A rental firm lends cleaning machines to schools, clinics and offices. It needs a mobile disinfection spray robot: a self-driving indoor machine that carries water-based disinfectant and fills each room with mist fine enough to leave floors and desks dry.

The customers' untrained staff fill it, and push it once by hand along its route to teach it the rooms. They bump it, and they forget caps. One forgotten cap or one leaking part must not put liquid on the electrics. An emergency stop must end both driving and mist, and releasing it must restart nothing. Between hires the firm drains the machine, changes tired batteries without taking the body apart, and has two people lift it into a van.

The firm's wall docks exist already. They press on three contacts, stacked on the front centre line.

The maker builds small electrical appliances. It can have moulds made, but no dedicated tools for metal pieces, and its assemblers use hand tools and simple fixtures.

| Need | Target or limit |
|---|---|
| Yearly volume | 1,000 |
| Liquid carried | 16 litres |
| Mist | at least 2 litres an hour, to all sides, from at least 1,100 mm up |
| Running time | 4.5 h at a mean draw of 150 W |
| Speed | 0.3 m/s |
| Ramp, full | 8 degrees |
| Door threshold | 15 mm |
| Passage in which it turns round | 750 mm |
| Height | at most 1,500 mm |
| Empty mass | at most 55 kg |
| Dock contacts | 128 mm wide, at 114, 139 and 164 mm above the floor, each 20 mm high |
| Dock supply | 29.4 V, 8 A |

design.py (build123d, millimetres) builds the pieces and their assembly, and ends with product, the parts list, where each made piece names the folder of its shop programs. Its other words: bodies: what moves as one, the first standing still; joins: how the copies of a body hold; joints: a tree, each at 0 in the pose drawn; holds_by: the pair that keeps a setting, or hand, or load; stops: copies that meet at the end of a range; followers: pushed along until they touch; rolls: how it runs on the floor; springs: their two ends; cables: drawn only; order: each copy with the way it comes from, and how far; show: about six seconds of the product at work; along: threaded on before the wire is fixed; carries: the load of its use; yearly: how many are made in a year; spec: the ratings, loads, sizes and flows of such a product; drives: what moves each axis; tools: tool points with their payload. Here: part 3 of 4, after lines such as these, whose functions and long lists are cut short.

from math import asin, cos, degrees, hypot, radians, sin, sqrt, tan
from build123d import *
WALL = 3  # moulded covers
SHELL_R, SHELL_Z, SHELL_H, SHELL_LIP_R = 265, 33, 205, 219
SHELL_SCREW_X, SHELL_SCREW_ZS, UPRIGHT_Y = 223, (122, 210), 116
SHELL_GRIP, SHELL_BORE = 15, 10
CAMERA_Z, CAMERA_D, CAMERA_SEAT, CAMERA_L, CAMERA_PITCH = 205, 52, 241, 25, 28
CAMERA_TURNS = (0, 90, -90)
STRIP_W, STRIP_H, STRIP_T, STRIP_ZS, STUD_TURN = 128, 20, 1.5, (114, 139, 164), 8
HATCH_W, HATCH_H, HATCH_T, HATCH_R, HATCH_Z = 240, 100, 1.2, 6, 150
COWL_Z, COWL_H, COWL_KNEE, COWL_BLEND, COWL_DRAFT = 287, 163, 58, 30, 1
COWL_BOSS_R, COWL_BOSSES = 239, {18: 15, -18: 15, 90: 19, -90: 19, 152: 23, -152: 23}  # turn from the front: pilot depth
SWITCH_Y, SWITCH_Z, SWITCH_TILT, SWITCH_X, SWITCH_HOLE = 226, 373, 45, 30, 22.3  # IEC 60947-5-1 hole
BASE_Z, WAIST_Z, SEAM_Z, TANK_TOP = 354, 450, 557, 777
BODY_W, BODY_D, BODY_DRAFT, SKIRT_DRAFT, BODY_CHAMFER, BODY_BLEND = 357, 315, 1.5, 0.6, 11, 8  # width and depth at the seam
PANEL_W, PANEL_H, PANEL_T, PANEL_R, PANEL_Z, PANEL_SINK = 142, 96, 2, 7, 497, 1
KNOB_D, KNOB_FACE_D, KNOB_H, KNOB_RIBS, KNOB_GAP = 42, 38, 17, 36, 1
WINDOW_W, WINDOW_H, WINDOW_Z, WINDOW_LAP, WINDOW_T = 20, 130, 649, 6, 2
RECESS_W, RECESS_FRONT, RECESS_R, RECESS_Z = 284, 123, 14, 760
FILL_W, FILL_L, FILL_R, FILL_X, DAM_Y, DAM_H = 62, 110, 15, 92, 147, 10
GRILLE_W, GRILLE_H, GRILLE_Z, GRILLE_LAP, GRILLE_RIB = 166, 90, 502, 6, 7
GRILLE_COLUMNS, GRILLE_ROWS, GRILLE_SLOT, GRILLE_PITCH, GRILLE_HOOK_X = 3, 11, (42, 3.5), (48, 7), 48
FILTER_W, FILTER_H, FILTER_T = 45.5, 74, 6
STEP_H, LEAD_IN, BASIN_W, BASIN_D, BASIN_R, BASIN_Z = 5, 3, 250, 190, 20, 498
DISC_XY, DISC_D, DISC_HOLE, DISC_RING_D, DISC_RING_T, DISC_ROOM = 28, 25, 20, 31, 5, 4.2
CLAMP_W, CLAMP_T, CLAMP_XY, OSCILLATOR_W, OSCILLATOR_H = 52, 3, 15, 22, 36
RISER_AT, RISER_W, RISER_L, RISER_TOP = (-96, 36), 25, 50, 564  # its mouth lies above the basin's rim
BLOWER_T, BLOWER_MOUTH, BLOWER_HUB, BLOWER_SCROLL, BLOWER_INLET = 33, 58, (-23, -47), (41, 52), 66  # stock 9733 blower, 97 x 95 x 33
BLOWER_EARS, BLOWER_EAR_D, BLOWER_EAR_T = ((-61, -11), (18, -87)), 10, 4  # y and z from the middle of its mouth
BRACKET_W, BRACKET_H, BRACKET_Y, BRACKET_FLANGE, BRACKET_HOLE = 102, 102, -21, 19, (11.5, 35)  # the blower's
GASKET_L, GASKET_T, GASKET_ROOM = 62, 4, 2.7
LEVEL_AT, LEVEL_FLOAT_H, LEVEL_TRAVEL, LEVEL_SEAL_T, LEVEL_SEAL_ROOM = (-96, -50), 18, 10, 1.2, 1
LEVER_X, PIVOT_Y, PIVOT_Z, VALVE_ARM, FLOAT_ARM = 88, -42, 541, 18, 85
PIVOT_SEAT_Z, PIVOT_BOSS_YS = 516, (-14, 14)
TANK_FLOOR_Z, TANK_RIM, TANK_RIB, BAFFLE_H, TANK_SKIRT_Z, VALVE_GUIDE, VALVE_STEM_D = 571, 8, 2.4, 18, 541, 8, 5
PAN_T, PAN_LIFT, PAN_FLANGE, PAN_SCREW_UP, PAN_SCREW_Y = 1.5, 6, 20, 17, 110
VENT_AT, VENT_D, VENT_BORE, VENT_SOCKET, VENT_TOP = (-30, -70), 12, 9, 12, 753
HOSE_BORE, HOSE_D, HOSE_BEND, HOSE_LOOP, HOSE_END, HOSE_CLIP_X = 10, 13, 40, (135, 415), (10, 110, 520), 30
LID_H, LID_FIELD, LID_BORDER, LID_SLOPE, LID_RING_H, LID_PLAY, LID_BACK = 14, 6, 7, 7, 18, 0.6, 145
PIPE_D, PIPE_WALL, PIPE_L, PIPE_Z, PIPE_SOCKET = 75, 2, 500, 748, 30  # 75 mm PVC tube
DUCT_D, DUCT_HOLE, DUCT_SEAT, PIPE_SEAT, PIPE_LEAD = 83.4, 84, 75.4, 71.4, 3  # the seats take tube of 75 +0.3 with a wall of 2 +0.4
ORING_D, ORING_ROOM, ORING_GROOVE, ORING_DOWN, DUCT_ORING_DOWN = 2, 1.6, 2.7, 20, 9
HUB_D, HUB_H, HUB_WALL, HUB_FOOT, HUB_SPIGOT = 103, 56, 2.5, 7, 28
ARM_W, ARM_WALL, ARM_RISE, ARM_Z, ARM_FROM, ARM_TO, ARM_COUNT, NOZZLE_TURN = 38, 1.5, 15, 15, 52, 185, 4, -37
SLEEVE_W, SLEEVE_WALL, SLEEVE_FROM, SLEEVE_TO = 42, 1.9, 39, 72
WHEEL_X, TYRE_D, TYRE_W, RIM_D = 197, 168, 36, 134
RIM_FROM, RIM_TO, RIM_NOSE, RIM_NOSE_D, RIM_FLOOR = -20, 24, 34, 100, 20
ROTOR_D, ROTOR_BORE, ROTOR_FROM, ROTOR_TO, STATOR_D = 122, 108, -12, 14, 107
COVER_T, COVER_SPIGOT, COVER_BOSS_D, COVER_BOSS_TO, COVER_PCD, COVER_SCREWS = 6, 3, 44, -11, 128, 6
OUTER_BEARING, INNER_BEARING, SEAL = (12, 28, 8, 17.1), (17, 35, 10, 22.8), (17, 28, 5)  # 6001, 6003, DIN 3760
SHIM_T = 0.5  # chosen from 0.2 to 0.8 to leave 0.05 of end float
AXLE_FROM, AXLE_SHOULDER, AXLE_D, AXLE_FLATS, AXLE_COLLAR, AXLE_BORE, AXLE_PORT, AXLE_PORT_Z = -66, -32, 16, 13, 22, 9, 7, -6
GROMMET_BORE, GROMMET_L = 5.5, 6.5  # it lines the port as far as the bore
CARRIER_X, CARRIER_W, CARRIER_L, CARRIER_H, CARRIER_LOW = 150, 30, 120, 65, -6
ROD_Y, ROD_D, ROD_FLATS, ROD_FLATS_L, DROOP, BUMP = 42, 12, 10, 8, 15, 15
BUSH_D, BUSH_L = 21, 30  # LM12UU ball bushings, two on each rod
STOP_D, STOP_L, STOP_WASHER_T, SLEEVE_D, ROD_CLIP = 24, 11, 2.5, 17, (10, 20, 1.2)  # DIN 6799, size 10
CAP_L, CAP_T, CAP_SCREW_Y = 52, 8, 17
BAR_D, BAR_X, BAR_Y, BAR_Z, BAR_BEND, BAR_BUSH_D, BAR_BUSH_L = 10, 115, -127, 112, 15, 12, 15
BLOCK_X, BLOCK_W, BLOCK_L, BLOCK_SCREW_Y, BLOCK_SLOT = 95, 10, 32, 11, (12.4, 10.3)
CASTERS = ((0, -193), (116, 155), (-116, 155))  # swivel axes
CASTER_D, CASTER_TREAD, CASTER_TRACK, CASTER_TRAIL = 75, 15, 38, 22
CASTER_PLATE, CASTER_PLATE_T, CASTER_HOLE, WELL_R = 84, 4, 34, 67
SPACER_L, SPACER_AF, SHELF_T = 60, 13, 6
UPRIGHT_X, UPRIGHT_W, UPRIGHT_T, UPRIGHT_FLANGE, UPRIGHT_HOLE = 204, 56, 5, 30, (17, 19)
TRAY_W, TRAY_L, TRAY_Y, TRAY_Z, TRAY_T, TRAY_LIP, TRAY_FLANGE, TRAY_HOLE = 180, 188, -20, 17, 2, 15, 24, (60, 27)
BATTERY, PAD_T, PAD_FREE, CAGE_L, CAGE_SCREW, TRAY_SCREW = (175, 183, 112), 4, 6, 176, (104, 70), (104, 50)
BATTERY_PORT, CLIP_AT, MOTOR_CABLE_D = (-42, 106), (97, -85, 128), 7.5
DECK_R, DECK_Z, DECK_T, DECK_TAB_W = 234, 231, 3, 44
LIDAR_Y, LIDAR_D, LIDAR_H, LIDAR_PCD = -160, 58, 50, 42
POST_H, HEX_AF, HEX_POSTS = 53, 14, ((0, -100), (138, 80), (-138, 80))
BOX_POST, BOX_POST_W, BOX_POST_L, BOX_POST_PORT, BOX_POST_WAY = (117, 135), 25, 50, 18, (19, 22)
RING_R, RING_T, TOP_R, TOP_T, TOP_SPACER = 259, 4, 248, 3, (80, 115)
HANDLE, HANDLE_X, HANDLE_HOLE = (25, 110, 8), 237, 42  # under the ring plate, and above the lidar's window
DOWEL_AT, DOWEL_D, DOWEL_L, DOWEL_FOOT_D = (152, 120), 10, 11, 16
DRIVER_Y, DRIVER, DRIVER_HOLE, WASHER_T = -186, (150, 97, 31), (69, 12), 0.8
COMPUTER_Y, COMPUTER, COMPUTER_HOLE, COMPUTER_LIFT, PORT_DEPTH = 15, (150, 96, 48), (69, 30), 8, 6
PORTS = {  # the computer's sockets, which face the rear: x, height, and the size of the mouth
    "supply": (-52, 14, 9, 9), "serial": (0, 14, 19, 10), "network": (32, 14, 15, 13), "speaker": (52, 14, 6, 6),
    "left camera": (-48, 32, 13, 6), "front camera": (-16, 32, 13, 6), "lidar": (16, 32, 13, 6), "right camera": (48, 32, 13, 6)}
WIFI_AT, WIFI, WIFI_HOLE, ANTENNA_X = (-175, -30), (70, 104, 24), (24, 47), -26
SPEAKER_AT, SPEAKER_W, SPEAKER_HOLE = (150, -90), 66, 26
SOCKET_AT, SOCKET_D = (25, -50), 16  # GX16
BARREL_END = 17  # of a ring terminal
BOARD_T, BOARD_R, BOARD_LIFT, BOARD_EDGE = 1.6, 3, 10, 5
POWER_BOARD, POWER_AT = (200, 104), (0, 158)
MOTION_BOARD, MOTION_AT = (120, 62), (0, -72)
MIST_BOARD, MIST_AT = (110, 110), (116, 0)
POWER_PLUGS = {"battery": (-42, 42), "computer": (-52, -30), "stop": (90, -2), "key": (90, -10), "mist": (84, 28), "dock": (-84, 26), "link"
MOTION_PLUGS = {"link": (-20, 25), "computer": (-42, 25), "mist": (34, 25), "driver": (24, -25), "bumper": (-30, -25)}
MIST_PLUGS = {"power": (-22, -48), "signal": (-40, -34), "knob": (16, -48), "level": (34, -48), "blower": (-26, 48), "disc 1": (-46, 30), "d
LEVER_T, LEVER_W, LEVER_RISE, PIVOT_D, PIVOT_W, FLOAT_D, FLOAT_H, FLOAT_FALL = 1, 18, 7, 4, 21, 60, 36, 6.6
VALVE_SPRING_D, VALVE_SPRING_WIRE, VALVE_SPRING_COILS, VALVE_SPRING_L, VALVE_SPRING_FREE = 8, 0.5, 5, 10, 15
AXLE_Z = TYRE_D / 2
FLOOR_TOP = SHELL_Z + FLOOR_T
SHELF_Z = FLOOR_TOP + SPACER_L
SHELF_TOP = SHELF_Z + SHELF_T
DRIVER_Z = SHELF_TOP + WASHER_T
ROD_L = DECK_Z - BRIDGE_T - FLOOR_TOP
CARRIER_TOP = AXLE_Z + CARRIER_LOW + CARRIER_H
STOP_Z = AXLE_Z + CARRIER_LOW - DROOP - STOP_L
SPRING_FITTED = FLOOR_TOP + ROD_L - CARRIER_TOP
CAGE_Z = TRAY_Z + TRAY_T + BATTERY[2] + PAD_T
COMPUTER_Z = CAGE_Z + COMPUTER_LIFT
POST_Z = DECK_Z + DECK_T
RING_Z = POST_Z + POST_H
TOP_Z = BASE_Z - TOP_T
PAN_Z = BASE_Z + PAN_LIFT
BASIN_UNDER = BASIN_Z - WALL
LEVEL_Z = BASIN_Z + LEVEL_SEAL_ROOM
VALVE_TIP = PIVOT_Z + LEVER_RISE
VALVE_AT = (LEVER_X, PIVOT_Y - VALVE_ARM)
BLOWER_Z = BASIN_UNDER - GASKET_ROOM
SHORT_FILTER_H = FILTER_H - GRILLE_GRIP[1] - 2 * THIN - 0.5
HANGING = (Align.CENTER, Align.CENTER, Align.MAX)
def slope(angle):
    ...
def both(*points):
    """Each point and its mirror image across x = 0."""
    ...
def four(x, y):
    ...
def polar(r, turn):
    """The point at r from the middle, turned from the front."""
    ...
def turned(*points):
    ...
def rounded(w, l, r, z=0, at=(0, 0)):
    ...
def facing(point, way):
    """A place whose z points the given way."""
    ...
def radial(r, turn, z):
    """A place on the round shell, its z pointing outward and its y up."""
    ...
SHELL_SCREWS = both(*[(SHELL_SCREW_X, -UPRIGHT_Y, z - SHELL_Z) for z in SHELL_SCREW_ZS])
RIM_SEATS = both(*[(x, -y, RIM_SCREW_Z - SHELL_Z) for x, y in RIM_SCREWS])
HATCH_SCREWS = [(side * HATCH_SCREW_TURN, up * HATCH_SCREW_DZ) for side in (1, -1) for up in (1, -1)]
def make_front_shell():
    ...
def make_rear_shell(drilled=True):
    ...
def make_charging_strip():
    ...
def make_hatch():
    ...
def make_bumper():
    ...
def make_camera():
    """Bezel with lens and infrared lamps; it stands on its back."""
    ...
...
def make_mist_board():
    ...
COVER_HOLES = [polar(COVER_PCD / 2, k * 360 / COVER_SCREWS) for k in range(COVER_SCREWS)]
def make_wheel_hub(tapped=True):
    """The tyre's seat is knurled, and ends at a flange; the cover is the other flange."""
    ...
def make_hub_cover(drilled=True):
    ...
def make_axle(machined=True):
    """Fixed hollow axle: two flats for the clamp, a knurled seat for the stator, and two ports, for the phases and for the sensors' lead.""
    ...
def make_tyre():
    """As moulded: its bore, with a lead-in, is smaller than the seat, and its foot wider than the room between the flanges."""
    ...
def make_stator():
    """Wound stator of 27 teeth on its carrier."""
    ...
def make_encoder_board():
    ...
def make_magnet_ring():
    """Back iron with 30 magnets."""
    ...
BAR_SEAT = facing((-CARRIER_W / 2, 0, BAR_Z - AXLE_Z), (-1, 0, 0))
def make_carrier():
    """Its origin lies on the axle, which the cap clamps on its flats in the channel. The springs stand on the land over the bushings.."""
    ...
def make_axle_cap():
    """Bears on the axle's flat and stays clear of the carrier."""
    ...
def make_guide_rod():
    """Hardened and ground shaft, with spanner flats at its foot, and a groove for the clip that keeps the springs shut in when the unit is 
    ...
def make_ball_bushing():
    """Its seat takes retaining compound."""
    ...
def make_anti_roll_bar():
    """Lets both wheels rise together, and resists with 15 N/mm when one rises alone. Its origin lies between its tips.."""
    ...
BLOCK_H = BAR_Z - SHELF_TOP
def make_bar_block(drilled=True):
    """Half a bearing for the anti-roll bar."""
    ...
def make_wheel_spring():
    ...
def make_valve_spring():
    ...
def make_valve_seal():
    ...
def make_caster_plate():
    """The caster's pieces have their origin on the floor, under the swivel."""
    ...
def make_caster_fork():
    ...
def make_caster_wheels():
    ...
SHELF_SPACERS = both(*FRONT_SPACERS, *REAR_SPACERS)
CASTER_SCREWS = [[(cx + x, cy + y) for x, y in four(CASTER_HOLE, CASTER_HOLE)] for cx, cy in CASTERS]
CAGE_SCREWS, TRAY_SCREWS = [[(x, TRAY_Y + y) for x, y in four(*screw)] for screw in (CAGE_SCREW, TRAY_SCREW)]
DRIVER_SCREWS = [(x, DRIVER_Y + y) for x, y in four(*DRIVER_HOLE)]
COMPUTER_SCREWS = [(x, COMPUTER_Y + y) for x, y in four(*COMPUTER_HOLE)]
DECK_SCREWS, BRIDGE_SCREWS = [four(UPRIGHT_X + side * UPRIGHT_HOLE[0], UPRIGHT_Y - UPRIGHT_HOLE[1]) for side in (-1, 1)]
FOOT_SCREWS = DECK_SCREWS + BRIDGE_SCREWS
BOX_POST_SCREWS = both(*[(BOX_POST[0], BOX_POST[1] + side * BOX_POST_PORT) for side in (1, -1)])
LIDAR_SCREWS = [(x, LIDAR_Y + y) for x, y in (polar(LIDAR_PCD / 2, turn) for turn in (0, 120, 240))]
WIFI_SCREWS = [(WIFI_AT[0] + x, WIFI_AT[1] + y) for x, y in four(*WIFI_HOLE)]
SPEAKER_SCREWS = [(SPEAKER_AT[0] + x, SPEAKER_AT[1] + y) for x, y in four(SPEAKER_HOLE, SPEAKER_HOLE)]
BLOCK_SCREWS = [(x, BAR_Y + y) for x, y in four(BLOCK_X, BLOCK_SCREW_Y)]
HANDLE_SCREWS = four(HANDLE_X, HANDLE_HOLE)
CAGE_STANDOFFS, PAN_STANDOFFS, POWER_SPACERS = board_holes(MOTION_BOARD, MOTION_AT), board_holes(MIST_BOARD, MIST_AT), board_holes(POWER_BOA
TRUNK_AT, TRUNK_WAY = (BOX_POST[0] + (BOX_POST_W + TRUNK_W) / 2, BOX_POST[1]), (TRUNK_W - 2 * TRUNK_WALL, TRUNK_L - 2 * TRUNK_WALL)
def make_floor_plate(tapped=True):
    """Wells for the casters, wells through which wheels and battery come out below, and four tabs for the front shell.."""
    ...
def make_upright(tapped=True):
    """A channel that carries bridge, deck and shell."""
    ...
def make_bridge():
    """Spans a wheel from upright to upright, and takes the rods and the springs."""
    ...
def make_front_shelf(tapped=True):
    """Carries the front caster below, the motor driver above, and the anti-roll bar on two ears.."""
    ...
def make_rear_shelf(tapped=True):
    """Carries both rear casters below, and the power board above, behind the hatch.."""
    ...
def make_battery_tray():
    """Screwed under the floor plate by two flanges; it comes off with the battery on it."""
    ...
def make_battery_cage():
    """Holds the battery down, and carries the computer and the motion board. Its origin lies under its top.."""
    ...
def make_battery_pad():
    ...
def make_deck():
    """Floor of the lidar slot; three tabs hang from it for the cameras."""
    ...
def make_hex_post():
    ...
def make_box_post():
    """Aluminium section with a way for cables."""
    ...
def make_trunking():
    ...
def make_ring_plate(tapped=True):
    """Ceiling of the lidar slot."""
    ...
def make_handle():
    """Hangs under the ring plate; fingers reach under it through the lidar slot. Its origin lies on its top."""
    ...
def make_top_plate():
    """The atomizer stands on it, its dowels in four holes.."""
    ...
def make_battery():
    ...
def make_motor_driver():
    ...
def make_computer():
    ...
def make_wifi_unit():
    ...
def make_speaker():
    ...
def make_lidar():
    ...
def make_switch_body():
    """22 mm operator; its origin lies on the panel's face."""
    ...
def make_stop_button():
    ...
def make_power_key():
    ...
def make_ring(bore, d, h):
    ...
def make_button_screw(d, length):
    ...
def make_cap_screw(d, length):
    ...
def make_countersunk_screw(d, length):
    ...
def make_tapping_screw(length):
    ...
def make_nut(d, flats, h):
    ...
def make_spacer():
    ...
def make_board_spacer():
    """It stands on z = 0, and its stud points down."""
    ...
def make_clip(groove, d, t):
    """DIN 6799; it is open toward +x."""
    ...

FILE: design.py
def make_edge_strip(w, l):
    """Laid round a cable opening; its lip lies under z = 0."""
    with BuildPart() as p:
        extrude(rounded(w - 0.05, l - 0.05, 3), DECK_T)
        extrude(rounded(w + 2, l + 2, 4), -1)
        extrude(rounded(w - 2.4, l - 2.4, 2), DECK_T, both=True, mode=Mode.SUBTRACT)
    return p.part


def make_stud():
    """Weld stud M4; its flange lies under z = 0."""
    return turned((0, 0), (2.2, 0), (2.2, -0.6), (2, -0.6), (2, -12), (0, -12))


def make_ring_terminal():
    """Its eye hangs under z = 0, and its barrel points to +x."""
    with BuildPart() as p:
        with BuildSketch():
            Circle(4)
            Rectangle(9, 4, align=(Align.MIN, Align.CENTER))
            Circle(2.15, mode=Mode.SUBTRACT)
        extrude(amount=-WASHER_T)
        with Locations(facing((BARREL_END, 0, -2.5), (1, 0, 0))):
            Cylinder(2.5, 10, align=HANGING)
    return p.part


def make_cable_clip():
    """Its pad lies on x = 0, and its eye runs along y."""
    with BuildPart() as p:
        Box(2.5, 20, 10, align=(Align.MIN, Align.CENTER, Align.CENTER))
        with BuildSketch(Plane.XZ):
            with Locations((CLIP_AT[0] - TRAY_W / 2, 0)):
                Circle(MOTOR_CABLE_D / 2 + 1.5)
                Circle(MOTOR_CABLE_D / 2 + 0.1, mode=Mode.SUBTRACT)
        extrude(amount=4, both=True)
    return p.part


def make_o_ring(bore):
    with BuildPart() as p:
        Torus((bore + ORING_D) / 2, ORING_D / 2)
    return p.part


def make_clinch_nut(d):
    shank, r, h = {3: (2.1, 3.15, 1.5), 4: (2.7, 3.95, 2)}[d]
    return turned((d / 2, -0.9), (shank, -0.9), (shank, 0), (r, 0), (r, h), (d / 2, h))


def make_insert():
    return turned((1.5, 0), (2, 0), (2, -4), (1.5, -4))


# ---------------------------------------------------------------- places

SIDES = (Rot(0, 0, 0), Rot(0, 0, 180))  # right, left
WHEELS = [side * Pos(WHEEL_X, 0, AXLE_Z) * Rot(0, 90, 0) for side in SIDES]
CARRIERS = [side * Pos(CARRIER_X, 0, AXLE_Z) for side in SIDES]
RODS = [side * Pos(CARRIER_X, y) for side in SIDES for y in (ROD_Y, -ROD_Y)]
CAMERAS = [radial(CAMERA_SEAT, turn, CAMERA_Z) for turn in CAMERA_TURNS]
STUDS = [radial(SHELL_R, side * STUD_TURN, z) for z in STRIP_ZS for side in (1, -1)]
TERMINALS = [STUDS[k] * Pos(0, 0, -WALL - 4.02) * Rot(0, 0, turn) for k, turn in ((1, 0), (2, 180), (5, 0))]  # minus, sense, plus
FLANK_SEATS = [Pos(0, 0, COWL_Z) * place for place in flank_seats()]
HATCH_SEATS = [radial(SHELL_R, 180 + turn, HATCH_Z + dz) for turn, dz in HATCH_SCREWS]
STOP, KEY = [Pos(0, 0, COWL_Z) * SWITCH_PLANE.location * Pos(x, 0) for x in (-SWITCH_X, SWITCH_X)]
FRONT = wall_plane(PANEL_Z, 0).location
PIVOT = Pos(LEVER_X, PIVOT_Y, PIVOT_Z)
NOZZLE = Pos(0, 0, PIPE_Z + PIPE_L) * Rot(0, 0, NOZZLE_TURN)
ARMS = [NOZZLE * Pos(0, 0, HUB_FOOT) * plane.location for plane in ARM_PLANES]
DOWN = Rot(180, 0, 0)
GRILLE = wall_plane(GRILLE_Z, 0, 180).location
BLOCKS = [Pos(x - BLOCK_W / 2, BAR_Y, BAR_Z) * Plane.YZ.location * Rot(0, 0, turn) for turn in (0, 180) for x in (BLOCK_X, -BLOCK_X)]
DISC_Z = BASIN_UNDER - DISC_ROOM / 2
SPRING_SEAT = TANK_FLOOR_Z - VALVE_GUIDE - VALVE_SPRING_L
BLOWER = Pos(*RISER_AT, BLOWER_Z)
TAP = Pos(HOSE_END) * Rot(0, -90, 0)


def at(points, z, turn=Rot(0, 0, 0)):
    return [Pos(x, y, z) * turn for x, y in points]


if __name__ == "__main__":
    m3x6, m3x8, m3x12, m4x8, m4x10, m4x20, m4x25, m5x8, m5x10, m5x12, m6x10, m6x12 = (make_button_screw(*size) for size in ((3, 6), (3, 8), (3, 12), (4, 8), (4, 10), (4, 20), (4, 25), (5, 8), (5, 10), (5, 12), (6, 10), (6, 12)))
    tapping_short, tapping_long, clamp_screw, pan_screw = make_tapping_screw(9.5), make_tapping_screw(13), make_cap_screw(6, 20), make_countersunk_screw(3, 8)
    upright, bridge, carrier, cap, rod, spring, spacer = make_upright(), make_bridge(), make_carrier(), make_axle_cap(), make_guide_rod(), make_wheel_spring(), make_spacer()
    bush, droop_stop, bump_stop = make_ball_bushing(), make_ring(ROD_D - 0.4, STOP_D, STOP_L), make_ring(ROD_D - 0.4, SLEEVE_D, SPRING_FITTED - BUMP)
    stop_washer, rod_clip, bar_bush, bar_block = make_ring(ROD_D + 1, STOP_D, STOP_WASHER_T), make_clip(*ROD_CLIP), make_ring(BAR_D + 0.08, BAR_BUSH_D + 0.04, BAR_BUSH_L), make_bar_block()
    board_spacer, computer_standoff, oscillator, air_filter, fill_plug = make_board_spacer(), make_ring(4, 7.1, COMPUTER_LIFT), make_oscillator(), make_air_filter(), make_fill_plug()
    hub, cover, axle, tyre, stator, magnets, encoder = make_wheel_hub(), make_hub_cover(), make_axle(), make_tyre(), make_stator(), make_magnet_ring(), make_encoder_board()
    (small_inner, small_outer), (large_inner, large_outer) = [(make_ring(d, split_d, w), make_ring(split_d + 0.2, outer, w)) for d, outer, w, split_d in (OUTER_BEARING, INNER_BEARING)]
    shaft_seal, code_ring, grommet = make_ring(SEAL[0] - 0.4, SEAL[1] + 0.2, SEAL[2]), make_ring(COVER_BOSS_D + 0.1, 62, 3), make_ring(GROMMET_BORE, AXLE_PORT + 0.25, GROMMET_L)
    caster_plate, caster_fork, caster_wheels = make_caster_plate(), make_caster_fork(), make_caster_wheels()
    hex_post, box_post, camera, glass, strip, stud, insert = make_hex_post(), make_box_post(), make_camera(), make_camera_glass(), make_charging_strip(), make_stud(), make_insert()
    washer, nut, standoff, socket_nut, switch_nut = make_ring(4.3, 9, WASHER_T), make_nut(4, 7, 3.2), make_ring(3, 4.2, BOARD_LIFT), make_nut(SOCKET_D, 19, 3), make_nut(22, 26, 4)

    dowel, socket, plug, disc, disc_seal, switch = make_dowel(), make_socket(), make_plug(), make_transducer(), make_transducer_seal(), make_switch_body()
    sleeve, arm, post_strip, trunk_strip = make_arm_sleeve(), make_nozzle_arm(), make_edge_strip(*BOX_POST_WAY), make_edge_strip(*TRUNK_WAY)
    shim, clinch_nut, ear_nut, terminal, cable_clip, flank_plug = make_ring(INNER_BEARING[0] + 0.1, AXLE_COLLAR, SHIM_T), make_clinch_nut(3), make_clinch_nut(4), make_ring_terminal(), make_cable_clip(), make_flank_plug()
    handle, handle_screw = make_handle(), make_countersunk_screw(4, 16)
    assembly = Compound(children=[
        Pos(0, 0, SHELL_Z) * make_floor_plate(),  # Floor plate-1
        *[place * spacer for place in at(SHELF_SPACERS, FLOOR_TOP)],  # Shelf spacer
        *[place * m6x12 for place in at(SHELF_SPACERS, SHELL_Z, DOWN)],  # Floor screw
        Pos(0, 0, SHELF_Z) * make_front_shelf(),  # Front shelf-1
        Pos(0, 0, SHELF_Z) * make_rear_shelf(),  # Rear shelf-1
        *[place * m6x12 for place in at(SHELF_SPACERS, SHELF_TOP)],  # Shelf screw
        *[place * caster_plate for place in at(CASTERS, 0)],  # Caster plate
        *[place * caster_fork for place in at(CASTERS, 0)],  # Caster fork
        *[Pos(x, y + CASTER_TRAIL, CASTER_D / 2) * Rot(0, 90, 0) * caster_wheels for x, y in CASTERS],  # Caster wheels
        *[place * m6x10 for points in CASTER_SCREWS for place in at(points, SHELF_Z - CASTER_PLATE_T, DOWN)],  # Caster screw
        *[place * hub for place in WHEELS],  # Wheel hub
        *[place * tyre for place in WHEELS],  # Tyre
        *[place * Pos(0, 0, ROTOR_FROM) * magnets for place in WHEELS],  # Magnet ring
        *[place * cover for place in WHEELS],  # Hub cover
        *[place * seat * m3x12 for place in WHEELS for seat in at(COVER_HOLES, RIM_FROM - COVER_T, DOWN)],  # Cover screw
        *[place * Pos(0, 0, RIM_FROM + COVER_SPIGOT) * code_ring for place in WHEELS],  # Encoder ring
        *[place * Pos(0, 0, RIM_FROM - COVER_T) * shaft_seal for place in WHEELS],  # Shaft seal
        *[place * Pos(0, 0, RIM_FLOOR) * small_outer for place in WHEELS],  # Hub bearing outer
        *[place * Pos(0, 0, RIM_FLOOR) * small_inner for place in WHEELS],  # Hub bearing inner
        *[place * Pos(0, 0, COVER_BOSS_TO - INNER_BEARING[2]) * large_outer for place in WHEELS],  # Cover bearing outer
        *[place * Pos(0, 0, COVER_BOSS_TO - INNER_BEARING[2]) * large_inner for place in WHEELS],  # Cover bearing inner
        *[place * axle for place in WHEELS],  # Axle
        *[place * Pos(0, 0, COVER_BOSS_TO) * shim for place in WHEELS],  # Shim
        *[place * facing((0, side * AXLE_COLLAR / 2, AXLE_PORT_Z), (0, -side, 0)) * grommet for place in WHEELS for side in (1, -1)],  # Grommet
        *[place * stator for place in WHEELS],  # Stator
        *[place * encoder for place in WHEELS],  # Encoder board
        *[place * carrier for place in CARRIERS],  # Carrier
        *[place * Pos(0, 0, -AXLE_FLATS / 2 - CAP_T) * cap for place in CARRIERS],  # Axle cap
        *[place * Pos(0, side * CAP_SCREW_Y, -AXLE_FLATS / 2 - CAP_T) * DOWN * clamp_screw for place in CARRIERS for side in (1, -1)],  # Cap screw
        *[place * Pos(0, 0, AXLE_Z + CARRIER_LOW + up) * bush for place in RODS for up in (BUSH_L, 0)],  # Bush
        *[place * Pos(0, 0, FLOOR_TOP) * rod for place in RODS],  # Guide rod
        *[place * Pos(0, 0, CARRIER_TOP) * spring for place in RODS],  # Wheel spring
        *[place * Pos(0, 0, STOP_Z) * droop_stop for place in RODS],  # Droop stop
        *[place * Pos(0, 0, STOP_Z - STOP_WASHER_T) * stop_washer for place in RODS],  # Stop washer
        *[place * Pos(0, 0, STOP_Z - STOP_WASHER_T - ROD_CLIP[2]) * rod_clip for place in RODS],  # Rod clip
        *[place * Pos(0, 0, CARRIER_TOP + BUMP) * bump_stop for place in RODS],  # Bump stop
        *[place * Pos(0, 0, SHELL_Z) * DOWN * m6x12 for place in RODS],  # Rod foot screw
        *[place * Pos(0, 0, DECK_Z) * m6x12 for place in RODS],  # Rod head screw
        Pos(0, 0, BAR_Z) * make_anti_roll_bar(),  # Anti-roll bar-1
        *[place * BAR_SEAT * DOWN * bar_bush for place in CARRIERS],  # Bar bush
        *[place * bar_block for place in BLOCKS],  # Bar block
        *[place * m4x25 for place in at(BLOCK_SCREWS, BAR_Z + BLOCK_H)],  # Block screw
        *[side * Pos(x, -UPRIGHT_Y, FLOOR_TOP) * upright for side in SIDES for x in (UPRIGHT_X, -UPRIGHT_X)],  # Upright
        *[place * m5x10 for place in at(FOOT_SCREWS, SHELL_Z, DOWN)],  # Upright screw
        *[side * Pos(CARRIER_X, 0, FLOOR_TOP + ROD_L) * bridge for side in SIDES],  # Bridge
        *[place * m5x8 for place in at(BRIDGE_SCREWS, DECK_Z)],  # Bridge screw
        Pos(0, TRAY_Y, TRAY_Z) * make_battery_tray(),  # Battery tray-1
        Pos(0, TRAY_Y, TRAY_Z + TRAY_T) * make_battery(),  # Battery-1
        Pos(0, TRAY_Y, CAGE_Z - PAD_FREE) * make_battery_pad(),  # Battery pad-1
        Pos(0, TRAY_Y, CAGE_Z) * make_battery_cage(),  # Battery cage-1
        *[place * m5x8 for place in at(CAGE_SCREWS, FLOOR_TOP + TRAY_T)],  # Cage screw
        *[place * m5x8 for place in at(TRAY_SCREWS, SHELL_Z - TRAY_T, DOWN)],  # Tray screw
        *[Pos(0, *CLIP_AT[1:]) * side * Pos(TRAY_W / 2, 0) * cable_clip for side in SIDES],  # Cable clip
        *[place * standoff for place in at(CAGE_STANDOFFS, CAGE_Z) + at(PAN_STANDOFFS, PAN_Z)],  # Standoff
        *[place * computer_standoff for place in at(COMPUTER_SCREWS, CAGE_Z)],  # Computer standoff
        *[place * board_spacer for place in at(POWER_SPACERS, SHELF_TOP)],  # Board spacer
        Pos(*POWER_AT, SHELF_TOP + BOARD_LIFT) * make_power_board(),  # Power board-1
        Pos(*MOTION_AT, CAGE_Z + BOARD_LIFT) * make_motion_board(),  # Motion board-1
        *[place * m3x6 for points, z in ((POWER_SPACERS, SHELF_TOP), (CAGE_STANDOFFS, CAGE_Z), (PAN_STANDOFFS, PAN_Z)) for place in at(points, z + BOARD_LIFT + BOARD_T)],  # Board screw
        *[place * washer for place in at(DRIVER_SCREWS, DRIVER_Z - WASHER_T)],  # Driver washer
        Pos(0, DRIVER_Y, DRIVER_Z) * make_motor_driver(),  # Motor driver-1
        Pos(0, COMPUTER_Y, COMPUTER_Z) * make_computer(),  # Computer-1
        *[place * m4x8 for place in at(DRIVER_SCREWS, DRIVER_Z + 2) + at(COMPUTER_SCREWS, COMPUTER_Z + 2)],  # Case screw
        Pos(0, 0, DECK_Z) * make_deck(),  # Deck-1
        *[place * m5x12 for place in at(DECK_SCREWS, POST_Z)],  # Deck screw
        Pos(0, LIDAR_Y, POST_Z) * make_lidar(),  # Lidar-1
        *[place * m3x8 for place in at(LIDAR_SCREWS, DECK_Z, DOWN)],  # Lidar screw
        *[place * camera for place in CAMERAS],  # Camera
        *[place * Pos(0, 0, CAMERA_L - 2) * glass for place in CAMERAS],  # Camera glass
        *[place * Pos(side * CAMERA_PITCH / 2, 0, -DECK_T) * DOWN * m3x8 for place in CAMERAS for side in (1, -1)],  # Camera screw
        *[place * hex_post for place in at(HEX_POSTS, POST_Z)],  # Hex post
        *[place * box_post for place in at(both(BOX_POST), POST_Z)],  # Box post
        Pos(*TRUNK_AT, POST_Z) * make_trunking(),  # Trunking-1
        *[place * post_strip for place in at([BOX_POST], DECK_Z) + at([BOX_POST], RING_Z + RING_T, DOWN)],  # Post edge strip
        *[place * trunk_strip for place in at([TRUNK_AT], DECK_Z) + at([TRUNK_AT], RING_Z + RING_T, DOWN)],  # Trunking edge strip
        *[place * m6x12 for place in at(HEX_POSTS, DECK_Z, DOWN) + at(HEX_POSTS, RING_Z + RING_T)],  # Hex post screw
        *[place * m5x12 for place in at(BOX_POST_SCREWS, DECK_Z, DOWN) + at(BOX_POST_SCREWS, RING_Z + RING_T)],  # Box post screw
        Pos(0, 0, SHELL_Z) * make_front_shell(),  # Front shell-1
        Pos(0, 0, SHELL_Z) * Rot(0, 0, 180) * make_rear_shell(),  # Rear shell-1
        *[facing((x, y - SHELL_GRIP, z + SHELL_Z), (0, -1, 0)) * m4x20 for x, y, z in SHELL_SCREWS + RIM_SEATS],  # Front shell screw
        *[facing((x, SHELL_GRIP - y, z + SHELL_Z), (0, 1, 0)) * m4x20 for x, y, z in SHELL_SCREWS],  # Rear shell screw
        Pos(0, 0, SHELL_Z) * make_bumper(),  # Bumper-1
        *[Pos(0, 0, z) * strip for z in STRIP_ZS],  # Charging strip
        *[place * stud for place in STUDS],  # Stud
        *[place * Pos(0, 0, -WALL - 0.82) * washer for place in STUDS],  # Stud washer
        *[place * Pos(0, 0, -WALL - 4.02) * nut for place in STUDS],  # Stud nut
        *[place * terminal for place in TERMINALS],  # Ring terminal
        *[place * Pos(0, 0, -WASHER_T) * DOWN * nut for place in TERMINALS],  # Terminal nut
        Pos(0, 0, HATCH_Z) * Rot(0, 0, 180) * make_hatch(),  # Hatch-1
        *[place * Pos(0, 0, -HATCH_T) * insert for place in HATCH_SEATS],  # Hatch insert
        *[place * m3x6 for place in HATCH_SEATS],  # Hatch screw
        Pos(0, 0, RING_Z) * make_ring_plate(),  # Ring plate-1
        *[side * Pos(HANDLE_X, 0, RING_Z) * handle for side in SIDES],  # Handle
        *[place * handle_screw for place in at(HANDLE_SCREWS, RING_Z - HANDLE[2], DOWN)],  # Handle screw
        *[place * nut for place in at(HANDLE_SCREWS, RING_Z + RING_T)],  # Handle nut
        Pos(*WIFI_AT, RING_Z + RING_T) * make_wifi_unit(),  # Wifi unit-1
        Pos(*SPEAKER_AT, RING_Z + RING_T) * make_speaker(),  # Speaker-1
        *[place * m3x6 for place in at(WIFI_SCREWS + SPEAKER_SCREWS, RING_Z + RING_T + 2)],  # Unit screw
        *[place * spacer for place in at(four(*TOP_SPACER), RING_Z + RING_T)],  # Top spacer
        *[place * m6x12 for place in at(four(*TOP_SPACER), RING_Z, DOWN)],  # Ring screw
        Pos(0, 0, TOP_Z) * make_top_plate(),  # Top plate-1
        *[place * m6x12 for place in at(four(*TOP_SPACER), BASE_Z)],  # Top screw
        Pos(0, 0, COWL_Z) * make_cowl(),  # Cowl-1
        *[place * tapping_long for place in at([polar(COWL_BOSS_R, turn) for turn in COWL_BOSSES], TOP_Z, DOWN)],  # Cowl screw
        *[place * flank_plug for place in FLANK_SEATS],  # Flank plug
        STOP * switch,  # Stop switch-1
        STOP * make_stop_button(),  # Stop button-1
        KEY * switch,  # Key switch-1
        KEY * make_power_key(),  # Power key-1
        *[place * Pos(0, 0, -WALL - 4) * switch_nut for place in (STOP, KEY)],  # Switch nut
        Pos(0, 0, BASE_Z) * make_atomizer_housing(),  # Atomizer housing-1
        Pos(0, 0, COWL_Z) * make_cowl_seal(),  # Cowl seal-1
        Pos(0, 0, PAN_Z) * make_bottom_pan(),  # Bottom pan-1
        *[Pos(0, 0, PAN_Z) * place * clinch_nut for place in pan_nuts()],  # Clinch nut
        *[Pos(0, 0, BASE_Z) * place * pan_screw for place in PAN_SCREWS],  # Pan screw
        *[place * dowel for place in at(four(*DOWEL_AT), BASE_Z)],  # Dowel
        *[place * m5x10 for place in at(four(*DOWEL_AT), PAN_Z + PAN_T)],  # Dowel screw
        *[place * socket for place in at(both(SOCKET_AT), PAN_Z)],  # Socket
        *[place * socket_nut for place in at(both(SOCKET_AT), PAN_Z + PAN_T)],  # Socket nut
        *[place * plug for place in at(both(SOCKET_AT), PAN_Z)],  # Plug
        Pos(*MIST_AT, PAN_Z + BOARD_LIFT) * make_mist_board(),  # Mist board-1
        *[place * disc for place in at(DISCS, DISC_Z)],  # Transducer
        *[place * disc_seal for place in at(DISCS, DISC_Z)],  # Transducer seal
        *[place * oscillator for place in at(DISCS, BASIN_UNDER - DISC_ROOM)],  # Oscillator
        *[place * tapping_long for place in at(CLAMP_SCREWS, BASIN_UNDER - DISC_ROOM - CLAMP_T, DOWN)],  # Clamp screw
        BLOWER * make_blower(),  # Blower-1
        BLOWER * Pos(BLOWER_T / 2, BRACKET_Y, GASKET_ROOM - PAN_T) * make_blower_bracket(),  # Blower bracket-1
        *[BLOWER * facing((BLOWER_T / 2 + PAN_T, y, z), (1, 0, 0)) * ear_nut for y, z in BLOWER_EARS],  # Ear nut
        *[BLOWER * facing((BLOWER_T / 2 - BLOWER_EAR_T, y, z), (-1, 0, 0)) * m4x8 for y, z in BLOWER_EARS],  # Ear screw
        Pos(*RISER_AT, BASIN_UNDER - GASKET_T) * make_blower_gasket(),  # Blower gasket-1
        *[place * tapping_short for place in at(BLOWER_SCREWS, BASIN_UNDER - PAN_T, DOWN)],  # Blower screw
        Pos(*LEVEL_AT, BASIN_Z) * make_ring(8, 16, LEVEL_SEAL_T),  # Level seal-1
        Pos(*LEVEL_AT, LEVEL_Z) * make_level_stem(),  # Level switch-1
        Pos(*LEVEL_AT, LEVEL_Z + 4 + LEVEL_TRAVEL) * make_ring(7.6, 24, LEVEL_FLOAT_H),  # Level float-1
        Pos(*LEVEL_AT, BASIN_UNDER - 4) * make_nut(8, 13, 4),  # Level nut-1
        make_drain_hose(),  # Drain hose-1
        Pos(HOSE_CLIP_X, *HOSE_END[1:]) * Rot(-BODY_DRAFT, 0, 0) * make_hose_clip(),  # Hose clip-1
        TAP * make_drain_tap(),  # Drain tap-1
        TAP * make_tap_lever(),  # Tap lever-1
        Pos(LEVER_X, PIVOT_Y, PIVOT_SEAT_Z) * make_pivot_bracket(),  # Pivot bracket-1
        *[place * tapping_short for place in at(PIVOT_SCREWS, PIVOT_SEAT_Z + LEVER_T)],  # Bracket screw
        PIVOT * Pos(-PIVOT_W / 2, 0) * Rot(0, 90, 0) * make_pivot_pin(),  # Pivot pin-1
        PIVOT * Pos(PIVOT_W / 2 + 0.42, 0) * Rot(0, 90, 0) * make_clip(3.2, 7, 0.6),  # Pivot clip-1
        PIVOT * make_float_lever(),  # Float lever-1
        PIVOT * Pos(0, FLOAT_ARM, LEVER_RISE - LEVER_T) * make_float(),  # Float-1
        PIVOT * Pos(0, FLOAT_ARM, LEVER_RISE) * m4x10,  # Float screw-1
        FRONT * Pos(0, 0, -PANEL_SINK) * make_panel(),  # Panel-1
        FRONT * Pos(0, 0, -WALL) * make_potentiometer(),  # Potentiometer-1
        FRONT * Pos(0, 0, -WALL) * make_potentiometer_shaft(),  # Potentiometer shaft-1
        FRONT * Pos(0, 0, -PANEL_SINK) * make_nut(10, 16, 5),  # Potentiometer nut-1
        FRONT * Pos(0, 0, PANEL_T - PANEL_SINK + KNOB_GAP) * make_knob(),  # Knob-1
        GRILLE * make_grille(),  # Grille-1
        *[GRILLE * place * air_filter for place in at(both((GRILLE_PITCH[0], 0)), -FILTER_T)],  # Air filter
        GRILLE * Pos(0, (SHORT_FILTER_H - FILTER_H) / 2, -FILTER_T) * make_short_filter(),  # Short filter-1
        Pos(0, 0, SEAM_Z) * make_tank_shell(),  # Tank shell-1
        wall_plane(WINDOW_Z, 0).location * Pos(0, 0, -WALL - WINDOW_T) * make_window(),  # Window-1
        Pos(0, 0, TANK_FLOOR_Z) * make_tank_floor(),  # Tank floor-1
        Pos(*VALVE_AT, VALVE_TIP) * make_valve_stem(),  # Valve stem-1
        Pos(*VALVE_AT, TANK_FLOOR_Z + WALL) * make_valve_seal(),  # Valve seal-1
        Pos(*VALVE_AT, SPRING_SEAT) * make_valve_spring(),  # Valve spring-1
        Pos(*VALVE_AT, SPRING_SEAT - 0.7) * make_clip(4, 9, 0.7),  # Valve clip-1
        Pos(*VALVE_AT, TANK_FLOOR_Z + WALL) * make_strainer(),  # Strainer-1
        Pos(*VENT_AT, TANK_FLOOR_Z + WALL) * make_vent_pipe(),  # Vent pipe-1
        *[place * fill_plug for place in at(both((FILL_X, 0)), RECESS_Z)],  # Fill plug
        Pos(0, 0, RECESS_Z) * make_right_lid(),  # Right lid-1
        Pos(0, 0, RECESS_Z) * make_left_lid(),  # Left lid-1
        Pos(0, 0, RECESS_Z + LID_RING_H) * make_collar(),  # Collar-1
        Pos(0, 0, PIPE_Z) * make_pipe(),  # Mist pipe-1
        Pos(0, 0, PIPE_Z + PIPE_SOCKET - DUCT_ORING_DOWN) * make_o_ring(PIPE_D),  # Pipe O-ring-1
        NOZZLE * make_nozzle_foot(),  # Nozzle foot-1
        NOZZLE * Pos(0, 0, -ORING_DOWN) * make_o_ring(round(PIPE_SEAT - 2 * ORING_ROOM)),  # Nozzle O-ring-1
        NOZZLE * Pos(0, 0, HUB_FOOT) * make_nozzle_hub(),  # Nozzle hub-1
        *[place * Pos(0, 0, SLEEVE_FROM) * sleeve for place in ARMS],  # Arm sleeve
        *[place * Pos(0, 0, ARM_FROM) * arm for place in ARMS],  # Nozzle arm
    ])


# ---------------------------------------------------------------- product

UP, BELOW, RIGHT, LEFT, AHEAD, BEHIND = [0, 0, 1], [0, 0, -1], [1, 0, 0], [-1, 0, 0], [0, -1, 0], [0, 1, 0]
WHITE, BLACK, POWDER, STEEL = "#ecebf0 plastic", "black plastic", "#1c1d22 paint", "mild steel S235"
MOTOR = "frameless outer-rotor brushless motor 122 x 26, 24 V 150 W, 6 N m, with Hall sensors and 4096 count encoder head"
ATOMIZER = "self-oscillating ultrasonic atomizer, 25 mm disc, 1.7 MHz, 20 to 30 V 25 W, 650 ml/h, with potted oscillator and sealing ring"


def made(name, material, finish, **more):
    return {name: {"folder": name.lower().replace(" ", "_"), "material": material, "finish": finish, **more}}


def bought(what, *names, **more):
    return {name: {"bought": what, **more} for name in names}


def thread(d, pitch, start, end, male=False):
    return {"male": male, "d": d, "pitch": pitch, "from": list(start), "to": list(end)}


def n(name, *numbers):
    return [f"{name}-{k}" for k in numbers]


def nn(name, first, last):
    return n(name, *range(first, last + 1))


def put(copies, way=None, travel=30):
    step = {"put": [copies] if isinstance(copies, str) else copies}
    return {**step, "from": list(way), "travel": travel} if way else step


def group(name, *steps):
    return {"group": name, "steps": list(steps)}


def spot(place, *point):
    return list((place * Pos(*point)).position)


def outward(place, sense=1):
    return list(Plane(place).z_dir * sense)


def cable(d, finish, *points, bodies=()):
    """A cable along straight runs between the points, with bends of 3.3 diameters' radius."""
    points, bodies = [Vector(p) for p in points], [*["chassis"] * (len(points) - len(bodies)), *bodies]
    ways = [(b - a).normalized() for a, b in zip(points, points[1:])]
    through = [[bodies[0], list(points[0]), list(ways[0])]]
    for body, point, before, after in zip(bodies[1:], points[1:], ways, ways[1:]):
        lead = 3.3 * d * slope(before.get_angle(after) / 2)
        through += [[body, list(point - before * lead), list(before)], [body, list(point + after * lead), list(after)]]
    return {"d": d, "finish": f"{finish} rubber", "through": [*through, [bodies[-1], list(points[-1]), list(ways[-1])]]}


def pair(plus, *points):
    """A red and a black lead of 2.5 mm2 from an XT60 plug, side by side along x; plus is the red one's side."""
    return [cable(4, colour, *[(x + 3.6 * side, y, z) for x, y, z in points]) for colour, side in (("red", plus), ("black", -plus))]

def barrel(terminal):
    """The first two points of a lead that leaves a ring terminal."""
    return [spot(terminal, x, 0, -2.5) for x in (BARREL_END, BARREL_END + 12)]


def rise(board_at, plugs, name, base, z):
    """The first two points of a cable that leaves a board's socket upward."""
    x, y = board_at[0] + plugs[name][0], board_at[1] + plugs[name][1]
    return [(x, y, base + BOARD_LIFT + BOARD_T), (x, y, z)]


def power(name, z):
    return rise(POWER_AT, POWER_PLUGS, name, SHELF_TOP, z)


def motion(name, z):
    return rise(MOTION_AT, MOTION_PLUGS, name, CAGE_Z, z)


def mist(name, z):
    return rise(MIST_AT, MIST_PLUGS, name, PAN_Z, z)


def looped(name, *points):
    """A lead from the mist board to the given points, with a loop that lets the pan be lowered 150 and unplugged."""
    foot, top = [Vector(point) for point in mist(name, PAN_Z + 80)]
    goal = Vector(*points[0][:2], top.Z)
    over, fall = top + (goal - top).normalized() * 22, Vector(0, 0, 58)
    return [foot, top, over, over - fall, goal - fall, *points]


def port(name, y, z=None):
    """The last points of a cable that runs into one of the computer's sockets from y, and comes there from the height z."""
    x, level = PORTS[name][0], COMPUTER_Z + PORTS[name][1]
    return [*([(x, y, z)] if z else []), (x, y, level), (x, COMPUTER_Y + COMPUTER[1] / 2 - PORT_DEPTH, level)]


def dock(pin, z):
    """The last points of a lead from a charging strip, which passes beside the computer."""
    (x, y, foot), _ = power("dock", z)
    return [(x + 5.08 * pin, *rest) for rest in ((-60, z), (y, z), (y, foot))]


def motor_steps(k):
    """The hub motor, closed in a fixture that guides the stator past the magnets, and its suspension, built up from the carrier; k is 1 on the right and 2 on the left."""
    out, back, rods, ports = (RIGHT, LEFT, (1, 2), (BEHIND, AHEAD)) if k == 1 else (LEFT, RIGHT, (3, 4), (AHEAD, BEHIND))
    return [
        group(f"stator {k}", put(f"Axle-{k}"), *[put(f"Grommet-{r}", way, 12) for r, way in zip(rods, ports)], put(n("Stator", k) + n("Encoder board", k), out, 60), put(f"Shim-{k}", back, 60)),
        group(f"cover {k}", put(f"Hub cover-{k}"), put(n("Cover bearing outer", k) + n("Cover bearing inner", k), out), put(f"Shaft seal-{k}", back), put(f"Encoder ring-{k}", out)),
        group(f"motor {k}", put(f"Wheel hub-{k}"), put(f"Tyre-{k}", out, 70), put(n("Hub bearing outer", k) + n("Hub bearing inner", k), back, 60), put(f"Magnet ring-{k}", back, 50),
              put(f"@stator {k}", back, 70), put(f"@cover {k}", back, 70), put(nn("Cover screw", 6 * k - 5, 6 * k), back, 20)),
        group(f"carrier {k}", put(f"Carrier-{k}"), put(n("Bush", *[2 * r - 1 for r in rods]), BELOW, 70), put(n("Bush", *[2 * r for r in rods]), BELOW, 40), put(f"Bar bush-{k}", back, 20),
              put(f"@motor {k}", out, 50), put(f"Axle cap-{k}", BELOW), put(n("Cap screw", *rods), BELOW)),
        # the carrier sets the rods' pitch: the head screws are tightened while a fixture holds it at its bump stops, the foot screws while it lies on its droop stops
        group(f"drive {k}", put(f"@carrier {k}"), put(n("Guide rod", *rods), UP, 120), put(n("Droop stop", *rods), BELOW), put(n("Stop washer", *rods), BELOW), put(n("Rod clip", *rods), back, 20),
              put(n("Bump stop", *rods), UP, 90), put(n("Wheel spring", *rods), UP, 100), put(f"Bridge-{k}", UP), put(n("Rod head screw", *rods), UP)),
    ]


SIDE_NAMES = ((1, "right", 1), (2, "left", -1))
FILTERS = [*nn("Air filter", 1, 2), "Short filter-1"]
CASTER_NAMES = ((1, "front"), (2, "right rear"), (3, "left rear"))
EDGE_STRIPS = {plate: n("Post edge strip", k) + n("Trunking edge strip", k) for k, plate in enumerate(("Deck-1", "Ring plate-1"), 1)}
DRIVER_TOP, DRIVER_SIDE = DRIVER_Z + DRIVER[2], DRIVER_HOLE[0] - 7
MOTOR_WAY = [(DRIVER_SIDE, DRIVER_Y, CLIP_AT[2]), (CLIP_AT[0], DRIVER_Y, CLIP_AT[2]), (CLIP_AT[0], CLIP_AT[1] + 14, CLIP_AT[2]), (104, 0, 180), (104, 0, AXLE_Z), (WHEEL_X - 18, 0, AXLE_Z)]
PHASES = ((1.25, 0.4, -0.6, "yellow"), (-1.25, 0.4, -0.6, "green"), (0, 1.2, 1.5, "blue"))  # place in the axle, and height in the port
PORT_Y, PORT_Z, PLUG_END = COMPUTER_Y + COMPUTER[1] / 2 + 60, COMPUTER_Z + PORTS["network"][1], PAN_Z - 38  # room for a plug of 45, and a bend behind it

product = {
    "name": "Mobile disinfection spray robot",
    "yearly": 1000,
    "pieces": {  # the dock and its adapter stand at the wall and are left out
        **made("Floor plate", STEEL, POWDER), **made("Upright", STEEL, POWDER), **made("Bridge", STEEL, POWDER), **made("Front shelf", STEEL, POWDER), **made("Rear shelf", STEEL, POWDER),
        **made("Battery tray", STEEL, POWDER), **made("Battery cage", STEEL, "zinc steel"), **made("Deck", STEEL, POWDER), **made("Ring plate", "aluminium 5052-H32", POWDER), **made("Top plate", STEEL, POWDER),
        **made("Hex post", "aluminium 6061-T6", "black anodised aluminium"), **made("Box post", "aluminium 6063-T6", "black anodised aluminium"), **made("Trunking", "PVC", BLACK),
        **made("Wheel hub", "aluminium 6061-T6", "aluminium"), **made("Hub cover", "aluminium 6061-T6", "aluminium"), **made("Axle", "alloy steel 42CrMo4", "blackened steel"), **made("Tyre", "rubber EPDM", "black rubber"),
        **made("Carrier", "aluminium 6061-T6", "aluminium"), **made("Axle cap", STEEL, "zinc steel"), **made("Guide rod", "hardened shaft steel", "steel"), **made("Wheel spring", "spring steel", "zinc steel"),
        **made("Anti-roll bar", "alloy steel 42CrMo4", "blackened steel", folder="anti_roll_bar"), **made("Bar block", "acetal (POM)", BLACK), **made("Handle", "acetal (POM)", BLACK),
        **made("Front shell", "ABS", WHITE), **made("Rear shell", "ABS", WHITE), **made("Hatch", "steel DC01", "#ecebf0 paint"), **made("Charging strip", "brass C260", "nickel"), **made("Cowl", "ABS", WHITE),
        **made("Atomizer housing", "ABS", WHITE), **made("Bottom pan", "galvanised steel DX51D", "zinc steel"), **made("Dowel", "free-cutting steel 11SMnPb30", "zinc steel"),
        **made("Air filter", "foam", "dark grey foam"), **made("Short filter", "foam", "dark grey foam"), **made("Blower gasket", "foam", "dark grey foam"), **made("Battery pad", "foam", "dark grey foam"),
        **made("Blower bracket", "galvanised steel DX51D", "zinc steel"), **made("Vent pipe", "PVC", WHITE), **made("Fill plug", "rubber EPDM", "black rubber"),
        **made("Pivot bracket", "stainless steel 316", "stainless steel"), **made("Float lever", "stainless steel 316", "stainless steel"), **made("Pivot pin", "stainless steel 316", "stainless steel"),
        **made("Panel", "acrylic", "#14172a plastic"), **made("Knob", "ABS", WHITE), **made("Grille", "ABS", WHITE),
        **made("Tank shell", "ABS", WHITE), **made("Tank floor", "ABS", WHITE), **made("Window", "acrylic", "clear"),
        **made("Valve stem", "stainless steel 316", "stainless steel"), **made("Valve seal", "silicone", "white rubber"), **made("Valve spring", "stainless steel 316", "stainless steel"),
        **made("Right lid", "ABS", "#4a5054 plastic"), **made("Left lid", "ABS", "#4a5054 plastic"), **made("Collar", "ABS", WHITE),
        **made("Mist pipe", "PVC", WHITE), **made("Nozzle foot", "PVC", WHITE), **made("Nozzle hub", "PVC", WHITE), **made("Arm sleeve", "PVC", WHITE), **made("Nozzle arm", "PVC", WHITE),
        **made("Power board", "FR4", "green plastic"), **made("Motion board", "FR4", "green plastic"), **made("Mist board", "FR4", "green plastic"),
        **bought(MOTOR, "Stator", material="steel", finish="copper", grams=1150), **bought(MOTOR, "Magnet ring", material="steel", finish="blackened steel", grams=470),
        **bought(MOTOR, "Encoder board", finish="green plastic", grams=12),
        **bought("magnetic encoder ring 62 x 44 x 3", "Encoder ring", finish=BLACK, grams=16),
        **bought("BEARING 6001", "Hub bearing outer", "Hub bearing inner"), **bought("BEARING 6003", "Cover bearing outer", "Cover bearing inner"),
        **bought("shaft seal DIN 3760 17x28x5", "Shaft seal", material="rubber NBR", finish="black rubber", grams=4),
        **bought("rubber cable sleeve 5.5x7x6.5", "Grommet", material="rubber EPDM", finish="black rubber", grams=0.2),
        **bought("self-adhesive rubber grommet strip, 77 long", "Post edge strip", material="rubber EPDM", finish="black rubber", grams=0.4),
        **bought("self-adhesive rubber grommet strip, 99 long", "Trunking edge strip", material="rubber EPDM", finish="black rubber", grams=0.5),
        **bought("linear ball bushing LM12UU 12x21x30", "Bush", material="steel", finish="steel", grams=42),
        **bought("polymer plain bush 10x12x15", "Bar bush", material="PA6-GF30", finish="dark grey plastic", grams=0.8),
        **bought("rubber buffer 12x24x11", "Droop stop", material="rubber NR", finish="black rubber", grams=4),
        **bought("polyurethane buffer sleeve 12x17x70", "Bump stop", material="TPU", finish="black rubber", grams=10),
        **bought("ISO7089 M12", "Stop washer"), **bought("DIN6799 10", "Rod clip"),
        **bought("twin-wheel swivel castor 75 mm, 60 kg", "Caster plate", material="steel", finish="zinc steel", grams=230),
        **bought("twin-wheel swivel castor 75 mm, 60 kg", "Caster fork", material="PA6", finish="grey plastic", grams=130),
        **bought("twin-wheel swivel castor 75 mm, 60 kg", "Caster wheels", material="PA6", finish="dark grey rubber", grams=150),
        **bought("hexagon spacer M6 x 60, 13 across flats", "Shelf spacer", "Top spacer", material="steel", finish="zinc steel", grams=58, threads=[thread(6, 1, (0, 0, 0), (0, 0, 14)), thread(6, 1, (0, 0, SPACER_L), (0, 0, SPACER_L - 14))]),
        **bought("lithium-ion battery 7S7P 25.9 V 35 Ah of 21700 cells, with protection board, thermistor and a lead with XT60 plug", "Battery", finish="blue plastic", grams=4900),
        **bought("dual brushless servo driver 24 V, 2 x 15 A, 30 A peak, CAN, enable input", "Motor driver", material="aluminium", finish="black paint", grams=430),
        **bought("fanless navigation computer 12 V 15 W", "Computer", material="aluminium", finish="dark grey paint", grams=720),
        **bought("Wi-Fi access point 12 V 3 W with antenna, fed over its network cable", "Wifi unit", finish=BLACK, grams=130),
        **bought("loudspeaker 66 mm, 4 ohm 5 W", "Speaker", finish=BLACK, grams=110),
        **bought("2D lidar 25 m, USB 5 V 2 W, sealed", "Lidar", finish=BLACK, grams=160, threads=[thread(3, 0.5, (x, y - LIDAR_Y, 0), (x, y - LIDAR_Y, 7)) for x, y in LIDAR_SCREWS]),
        **bought("USB camera 5 V 1 W with infrared lamps and 52 mm bezel", "Camera", finish=BLACK, grams=45, threads=[thread(3, 0.5, (x, 0, 0), (x, 0, 7)) for x in (CAMERA_PITCH / 2, -CAMERA_PITCH / 2)]),
        **bought("USB camera 5 V 1 W with infrared lamps and 52 mm bezel", "Camera glass", material="glass", finish="clear", grams=5),
        **bought("self-adhesive safety switch edge 10 x 9, 830 long", "Bumper", material="rubber EPDM", finish="black rubber", grams=70),
        **bought("emergency stop switch 22 mm, normally closed, 24 V 3 A", "Stop switch", finish="chrome", grams=35, threads=[thread(22, 1, (0, 0, 0), (0, 0, -14), True)]),
        **bought("emergency stop switch 22 mm, normally closed, 24 V 3 A", "Stop button", finish="#c8201c plastic", grams=14),
        **bought("key switch 22 mm, 24 V 3 A", "Key switch", finish="chrome", grams=40, threads=[thread(22, 1, (0, 0, 0), (0, 0, -14), True)]),
        **bought("key switch 22 mm, 24 V 3 A", "Power key", finish=BLACK, grams=12),
        **bought("panel nut M22x1", "Switch nut", material="brass", finish="nickel", grams=7, threads=[thread(22, 1, (0, 0, 0), (0, 0, 4))]),
        **bought("keyed panel socket GX16, 7 A", "Socket", finish="nickel", grams=11, threads=[thread(SOCKET_D, 1, (0, 0, 0), (0, 0, 8), True), thread(SOCKET_D, 1, (0, 0, -3), (0, 0, -9), True)]),
        **bought("panel nut M16x1", "Socket nut", material="brass", finish="nickel", grams=3, threads=[thread(SOCKET_D, 1, (0, 0, 0), (0, 0, 3))]),
        **bought("keyed cable plug GX16, 7 A", "Plug", finish="nickel", grams=17, threads=[thread(SOCKET_D, 1, (0, 0, -3), (0, 0, -9))]),
        **bought(ATOMIZER, "Transducer", material="ceramic", finish="nickel", grams=4), **bought(ATOMIZER, "Transducer seal", material="rubber FKM", finish="black rubber", grams=3),
        **bought(ATOMIZER, "Oscillator", material="aluminium", finish="aluminium", grams=75),
        **bought("PVC hose 10x13, 460 long", "Drain hose", material="PVC", finish="clear", grams=31, tube=HOSE_D, flexible=True),
        **bought("PVC quarter-turn plug tap, bore 7, with 10 mm hose tail", "Drain tap", material="PVC", finish="grey plastic", grams=9),
        **bought("PVC quarter-turn plug tap, bore 7, with 10 mm hose tail", "Tap lever", material="PVC", finish="blue plastic", grams=3),
        **bought("self-adhesive clip for 13 mm hose", "Hose clip", material="PA6", finish="white plastic", grams=2),
        **bought("push-in rubber strainer cap 28 x 14 with 0.3 mm stainless mesh", "Strainer", material="rubber EPDM", finish="black rubber", grams=3),
        **bought("self-adhesive EPDM sponge seal strip 10 x 2.4, 1420 long", "Cowl seal", material="foam", finish="white foam", grams=5),
        **bought("centrifugal blower 97 x 95 x 33, 12 V 7 W, with potted motor", "Blower", finish=BLACK, grams=180),
        **bought("reed float switch M8", "Level switch", material="PP", finish="white plastic", grams=6, threads=[thread(8, 1.25, (0, 0, 0), (0, 0, -12), True)]),
        **bought("reed float switch M8", "Level float", material="PP", finish="white plastic", grams=5),
        **bought("foamed PP float 60 x 36 with M4 socket", "Float", material="PP", finish="white plastic", grams=72, threads=[thread(4, 0.7, (0, 0, 0), (0, 0, -11))]),
        **bought("potentiometer 24 mm, 10k, 6 mm split knurled shaft", "Potentiometer", finish="zinc steel", grams=18, threads=[thread(10, 0.75, (0, 0, 0), (0, 0, 8), True)]),
        **bought("potentiometer 24 mm, 10k, 6 mm split knurled shaft", "Potentiometer shaft", material="aluminium", finish="aluminium", grams=2),
        **bought("brass weld stud M4x12", "Stud", material="brass C260", finish="brass", grams=1.3, threads=[thread(4, 0.7, (0, 0, -0.6), (0, 0, -12), True)]),
        **bought("sealing washer 8x16x1.2", "Level seal", material="rubber FKM", finish="black rubber", grams=0.3),
        **bought("ORING 75x2", "Pipe O-ring", material="rubber EPDM"), **bought("ORING 68x2", "Nozzle O-ring", material="rubber EPDM"),
        **bought("shim washer 17x22x0.5", "Shim", material="steel", finish="steel", grams=0.6),
        **bought("crimp ring terminal M4, 15 A", "Ring terminal", material="copper", finish="tin", grams=1),
        **bought("self-adhesive cable clip for 7.5 mm cable", "Cable clip", material="PA6", finish=BLACK, grams=1),
        **bought("snap-in hole plug 8 mm", "Flank plug", material="PA6", finish=WHITE, grams=0.3), **bought("CLINCH M3", "Clinch nut"), **bought("CLINCH M4", "Ear nut"),
        **bought("ISO7089 M4", "Stud washer", "Driver washer"), **bought("ISO4032 M4", "Stud nut", "Terminal nut", "Handle nut"), **bought("ISO4035 M8", "Level nut"), **bought("ISO4035 M10x0.75", "Potentiometer nut"),
        **bought("DIN6799 3.2", "Pivot clip", finish="stainless steel"), **bought("DIN6799 4", "Valve clip", finish="stainless steel"), **bought("INSERT M3x4", "Hatch insert"), **bought("STANDOFF M3x10", "Standoff"),
        **bought("STANDOFF M4x8", "Computer standoff"),
        **bought("hexagon spacer M3 x 10 with stud", "Board spacer", material="brass", finish="nickel", grams=2, threads=[thread(3, 0.5, (0, 0, 0), (0, 0, -6), True), thread(3, 0.5, (0, 0, BOARD_LIFT), (0, 0, 3))]),
        # every machine screw that goes into metal has a thread-locking patch
        **bought("ISO7380 M6x12", "Floor screw", "Shelf screw", "Rod foot screw", "Rod head screw", "Hex post screw", "Ring screw", "Top screw"), **bought("ISO7380 M6x10", "Caster screw"), **bought("ISO4762 M6x20", "Cap screw"),
        **bought("ISO7380 M5x8", "Bridge screw", "Cage screw", "Tray screw"), **bought("ISO7380 M5x10", "Upright screw", "Dowel screw"), **bought("ISO7380 M5x12", "Deck screw", "Box post screw"),
        **bought("ISO7380 M4x8", "Case screw", "Ear screw"), **bought("ISO7380 M4x25", "Block screw"), **bought("ISO7380 M4x10", "Float screw", finish="stainless steel"), **bought("ISO7380 M4x20", "Front shell screw", "Rear shell screw", finish="stainless steel"),
        **bought("ISO7380 M3x6", "Board screw", "Unit screw"), **bought("ISO7380 M3x6", "Hatch screw", finish="stainless steel"), **bought("ISO7380 M3x8", "Lidar screw", "Camera screw"), **bought("ISO7380 M3x12", "Cover screw"), **bought("ISO10642 M3x8", "Pan screw"), **bought("ISO10642 M4x16", "Handle screw"),
        **bought("TAPPING 3.5x13", "Cowl screw", "Clamp screw"), **bought("TAPPING 3.5x9.5", "Blower screw"), **bought("TAPPING 3.5x9.5", "Bracket screw", finish="stainless steel"),
    },
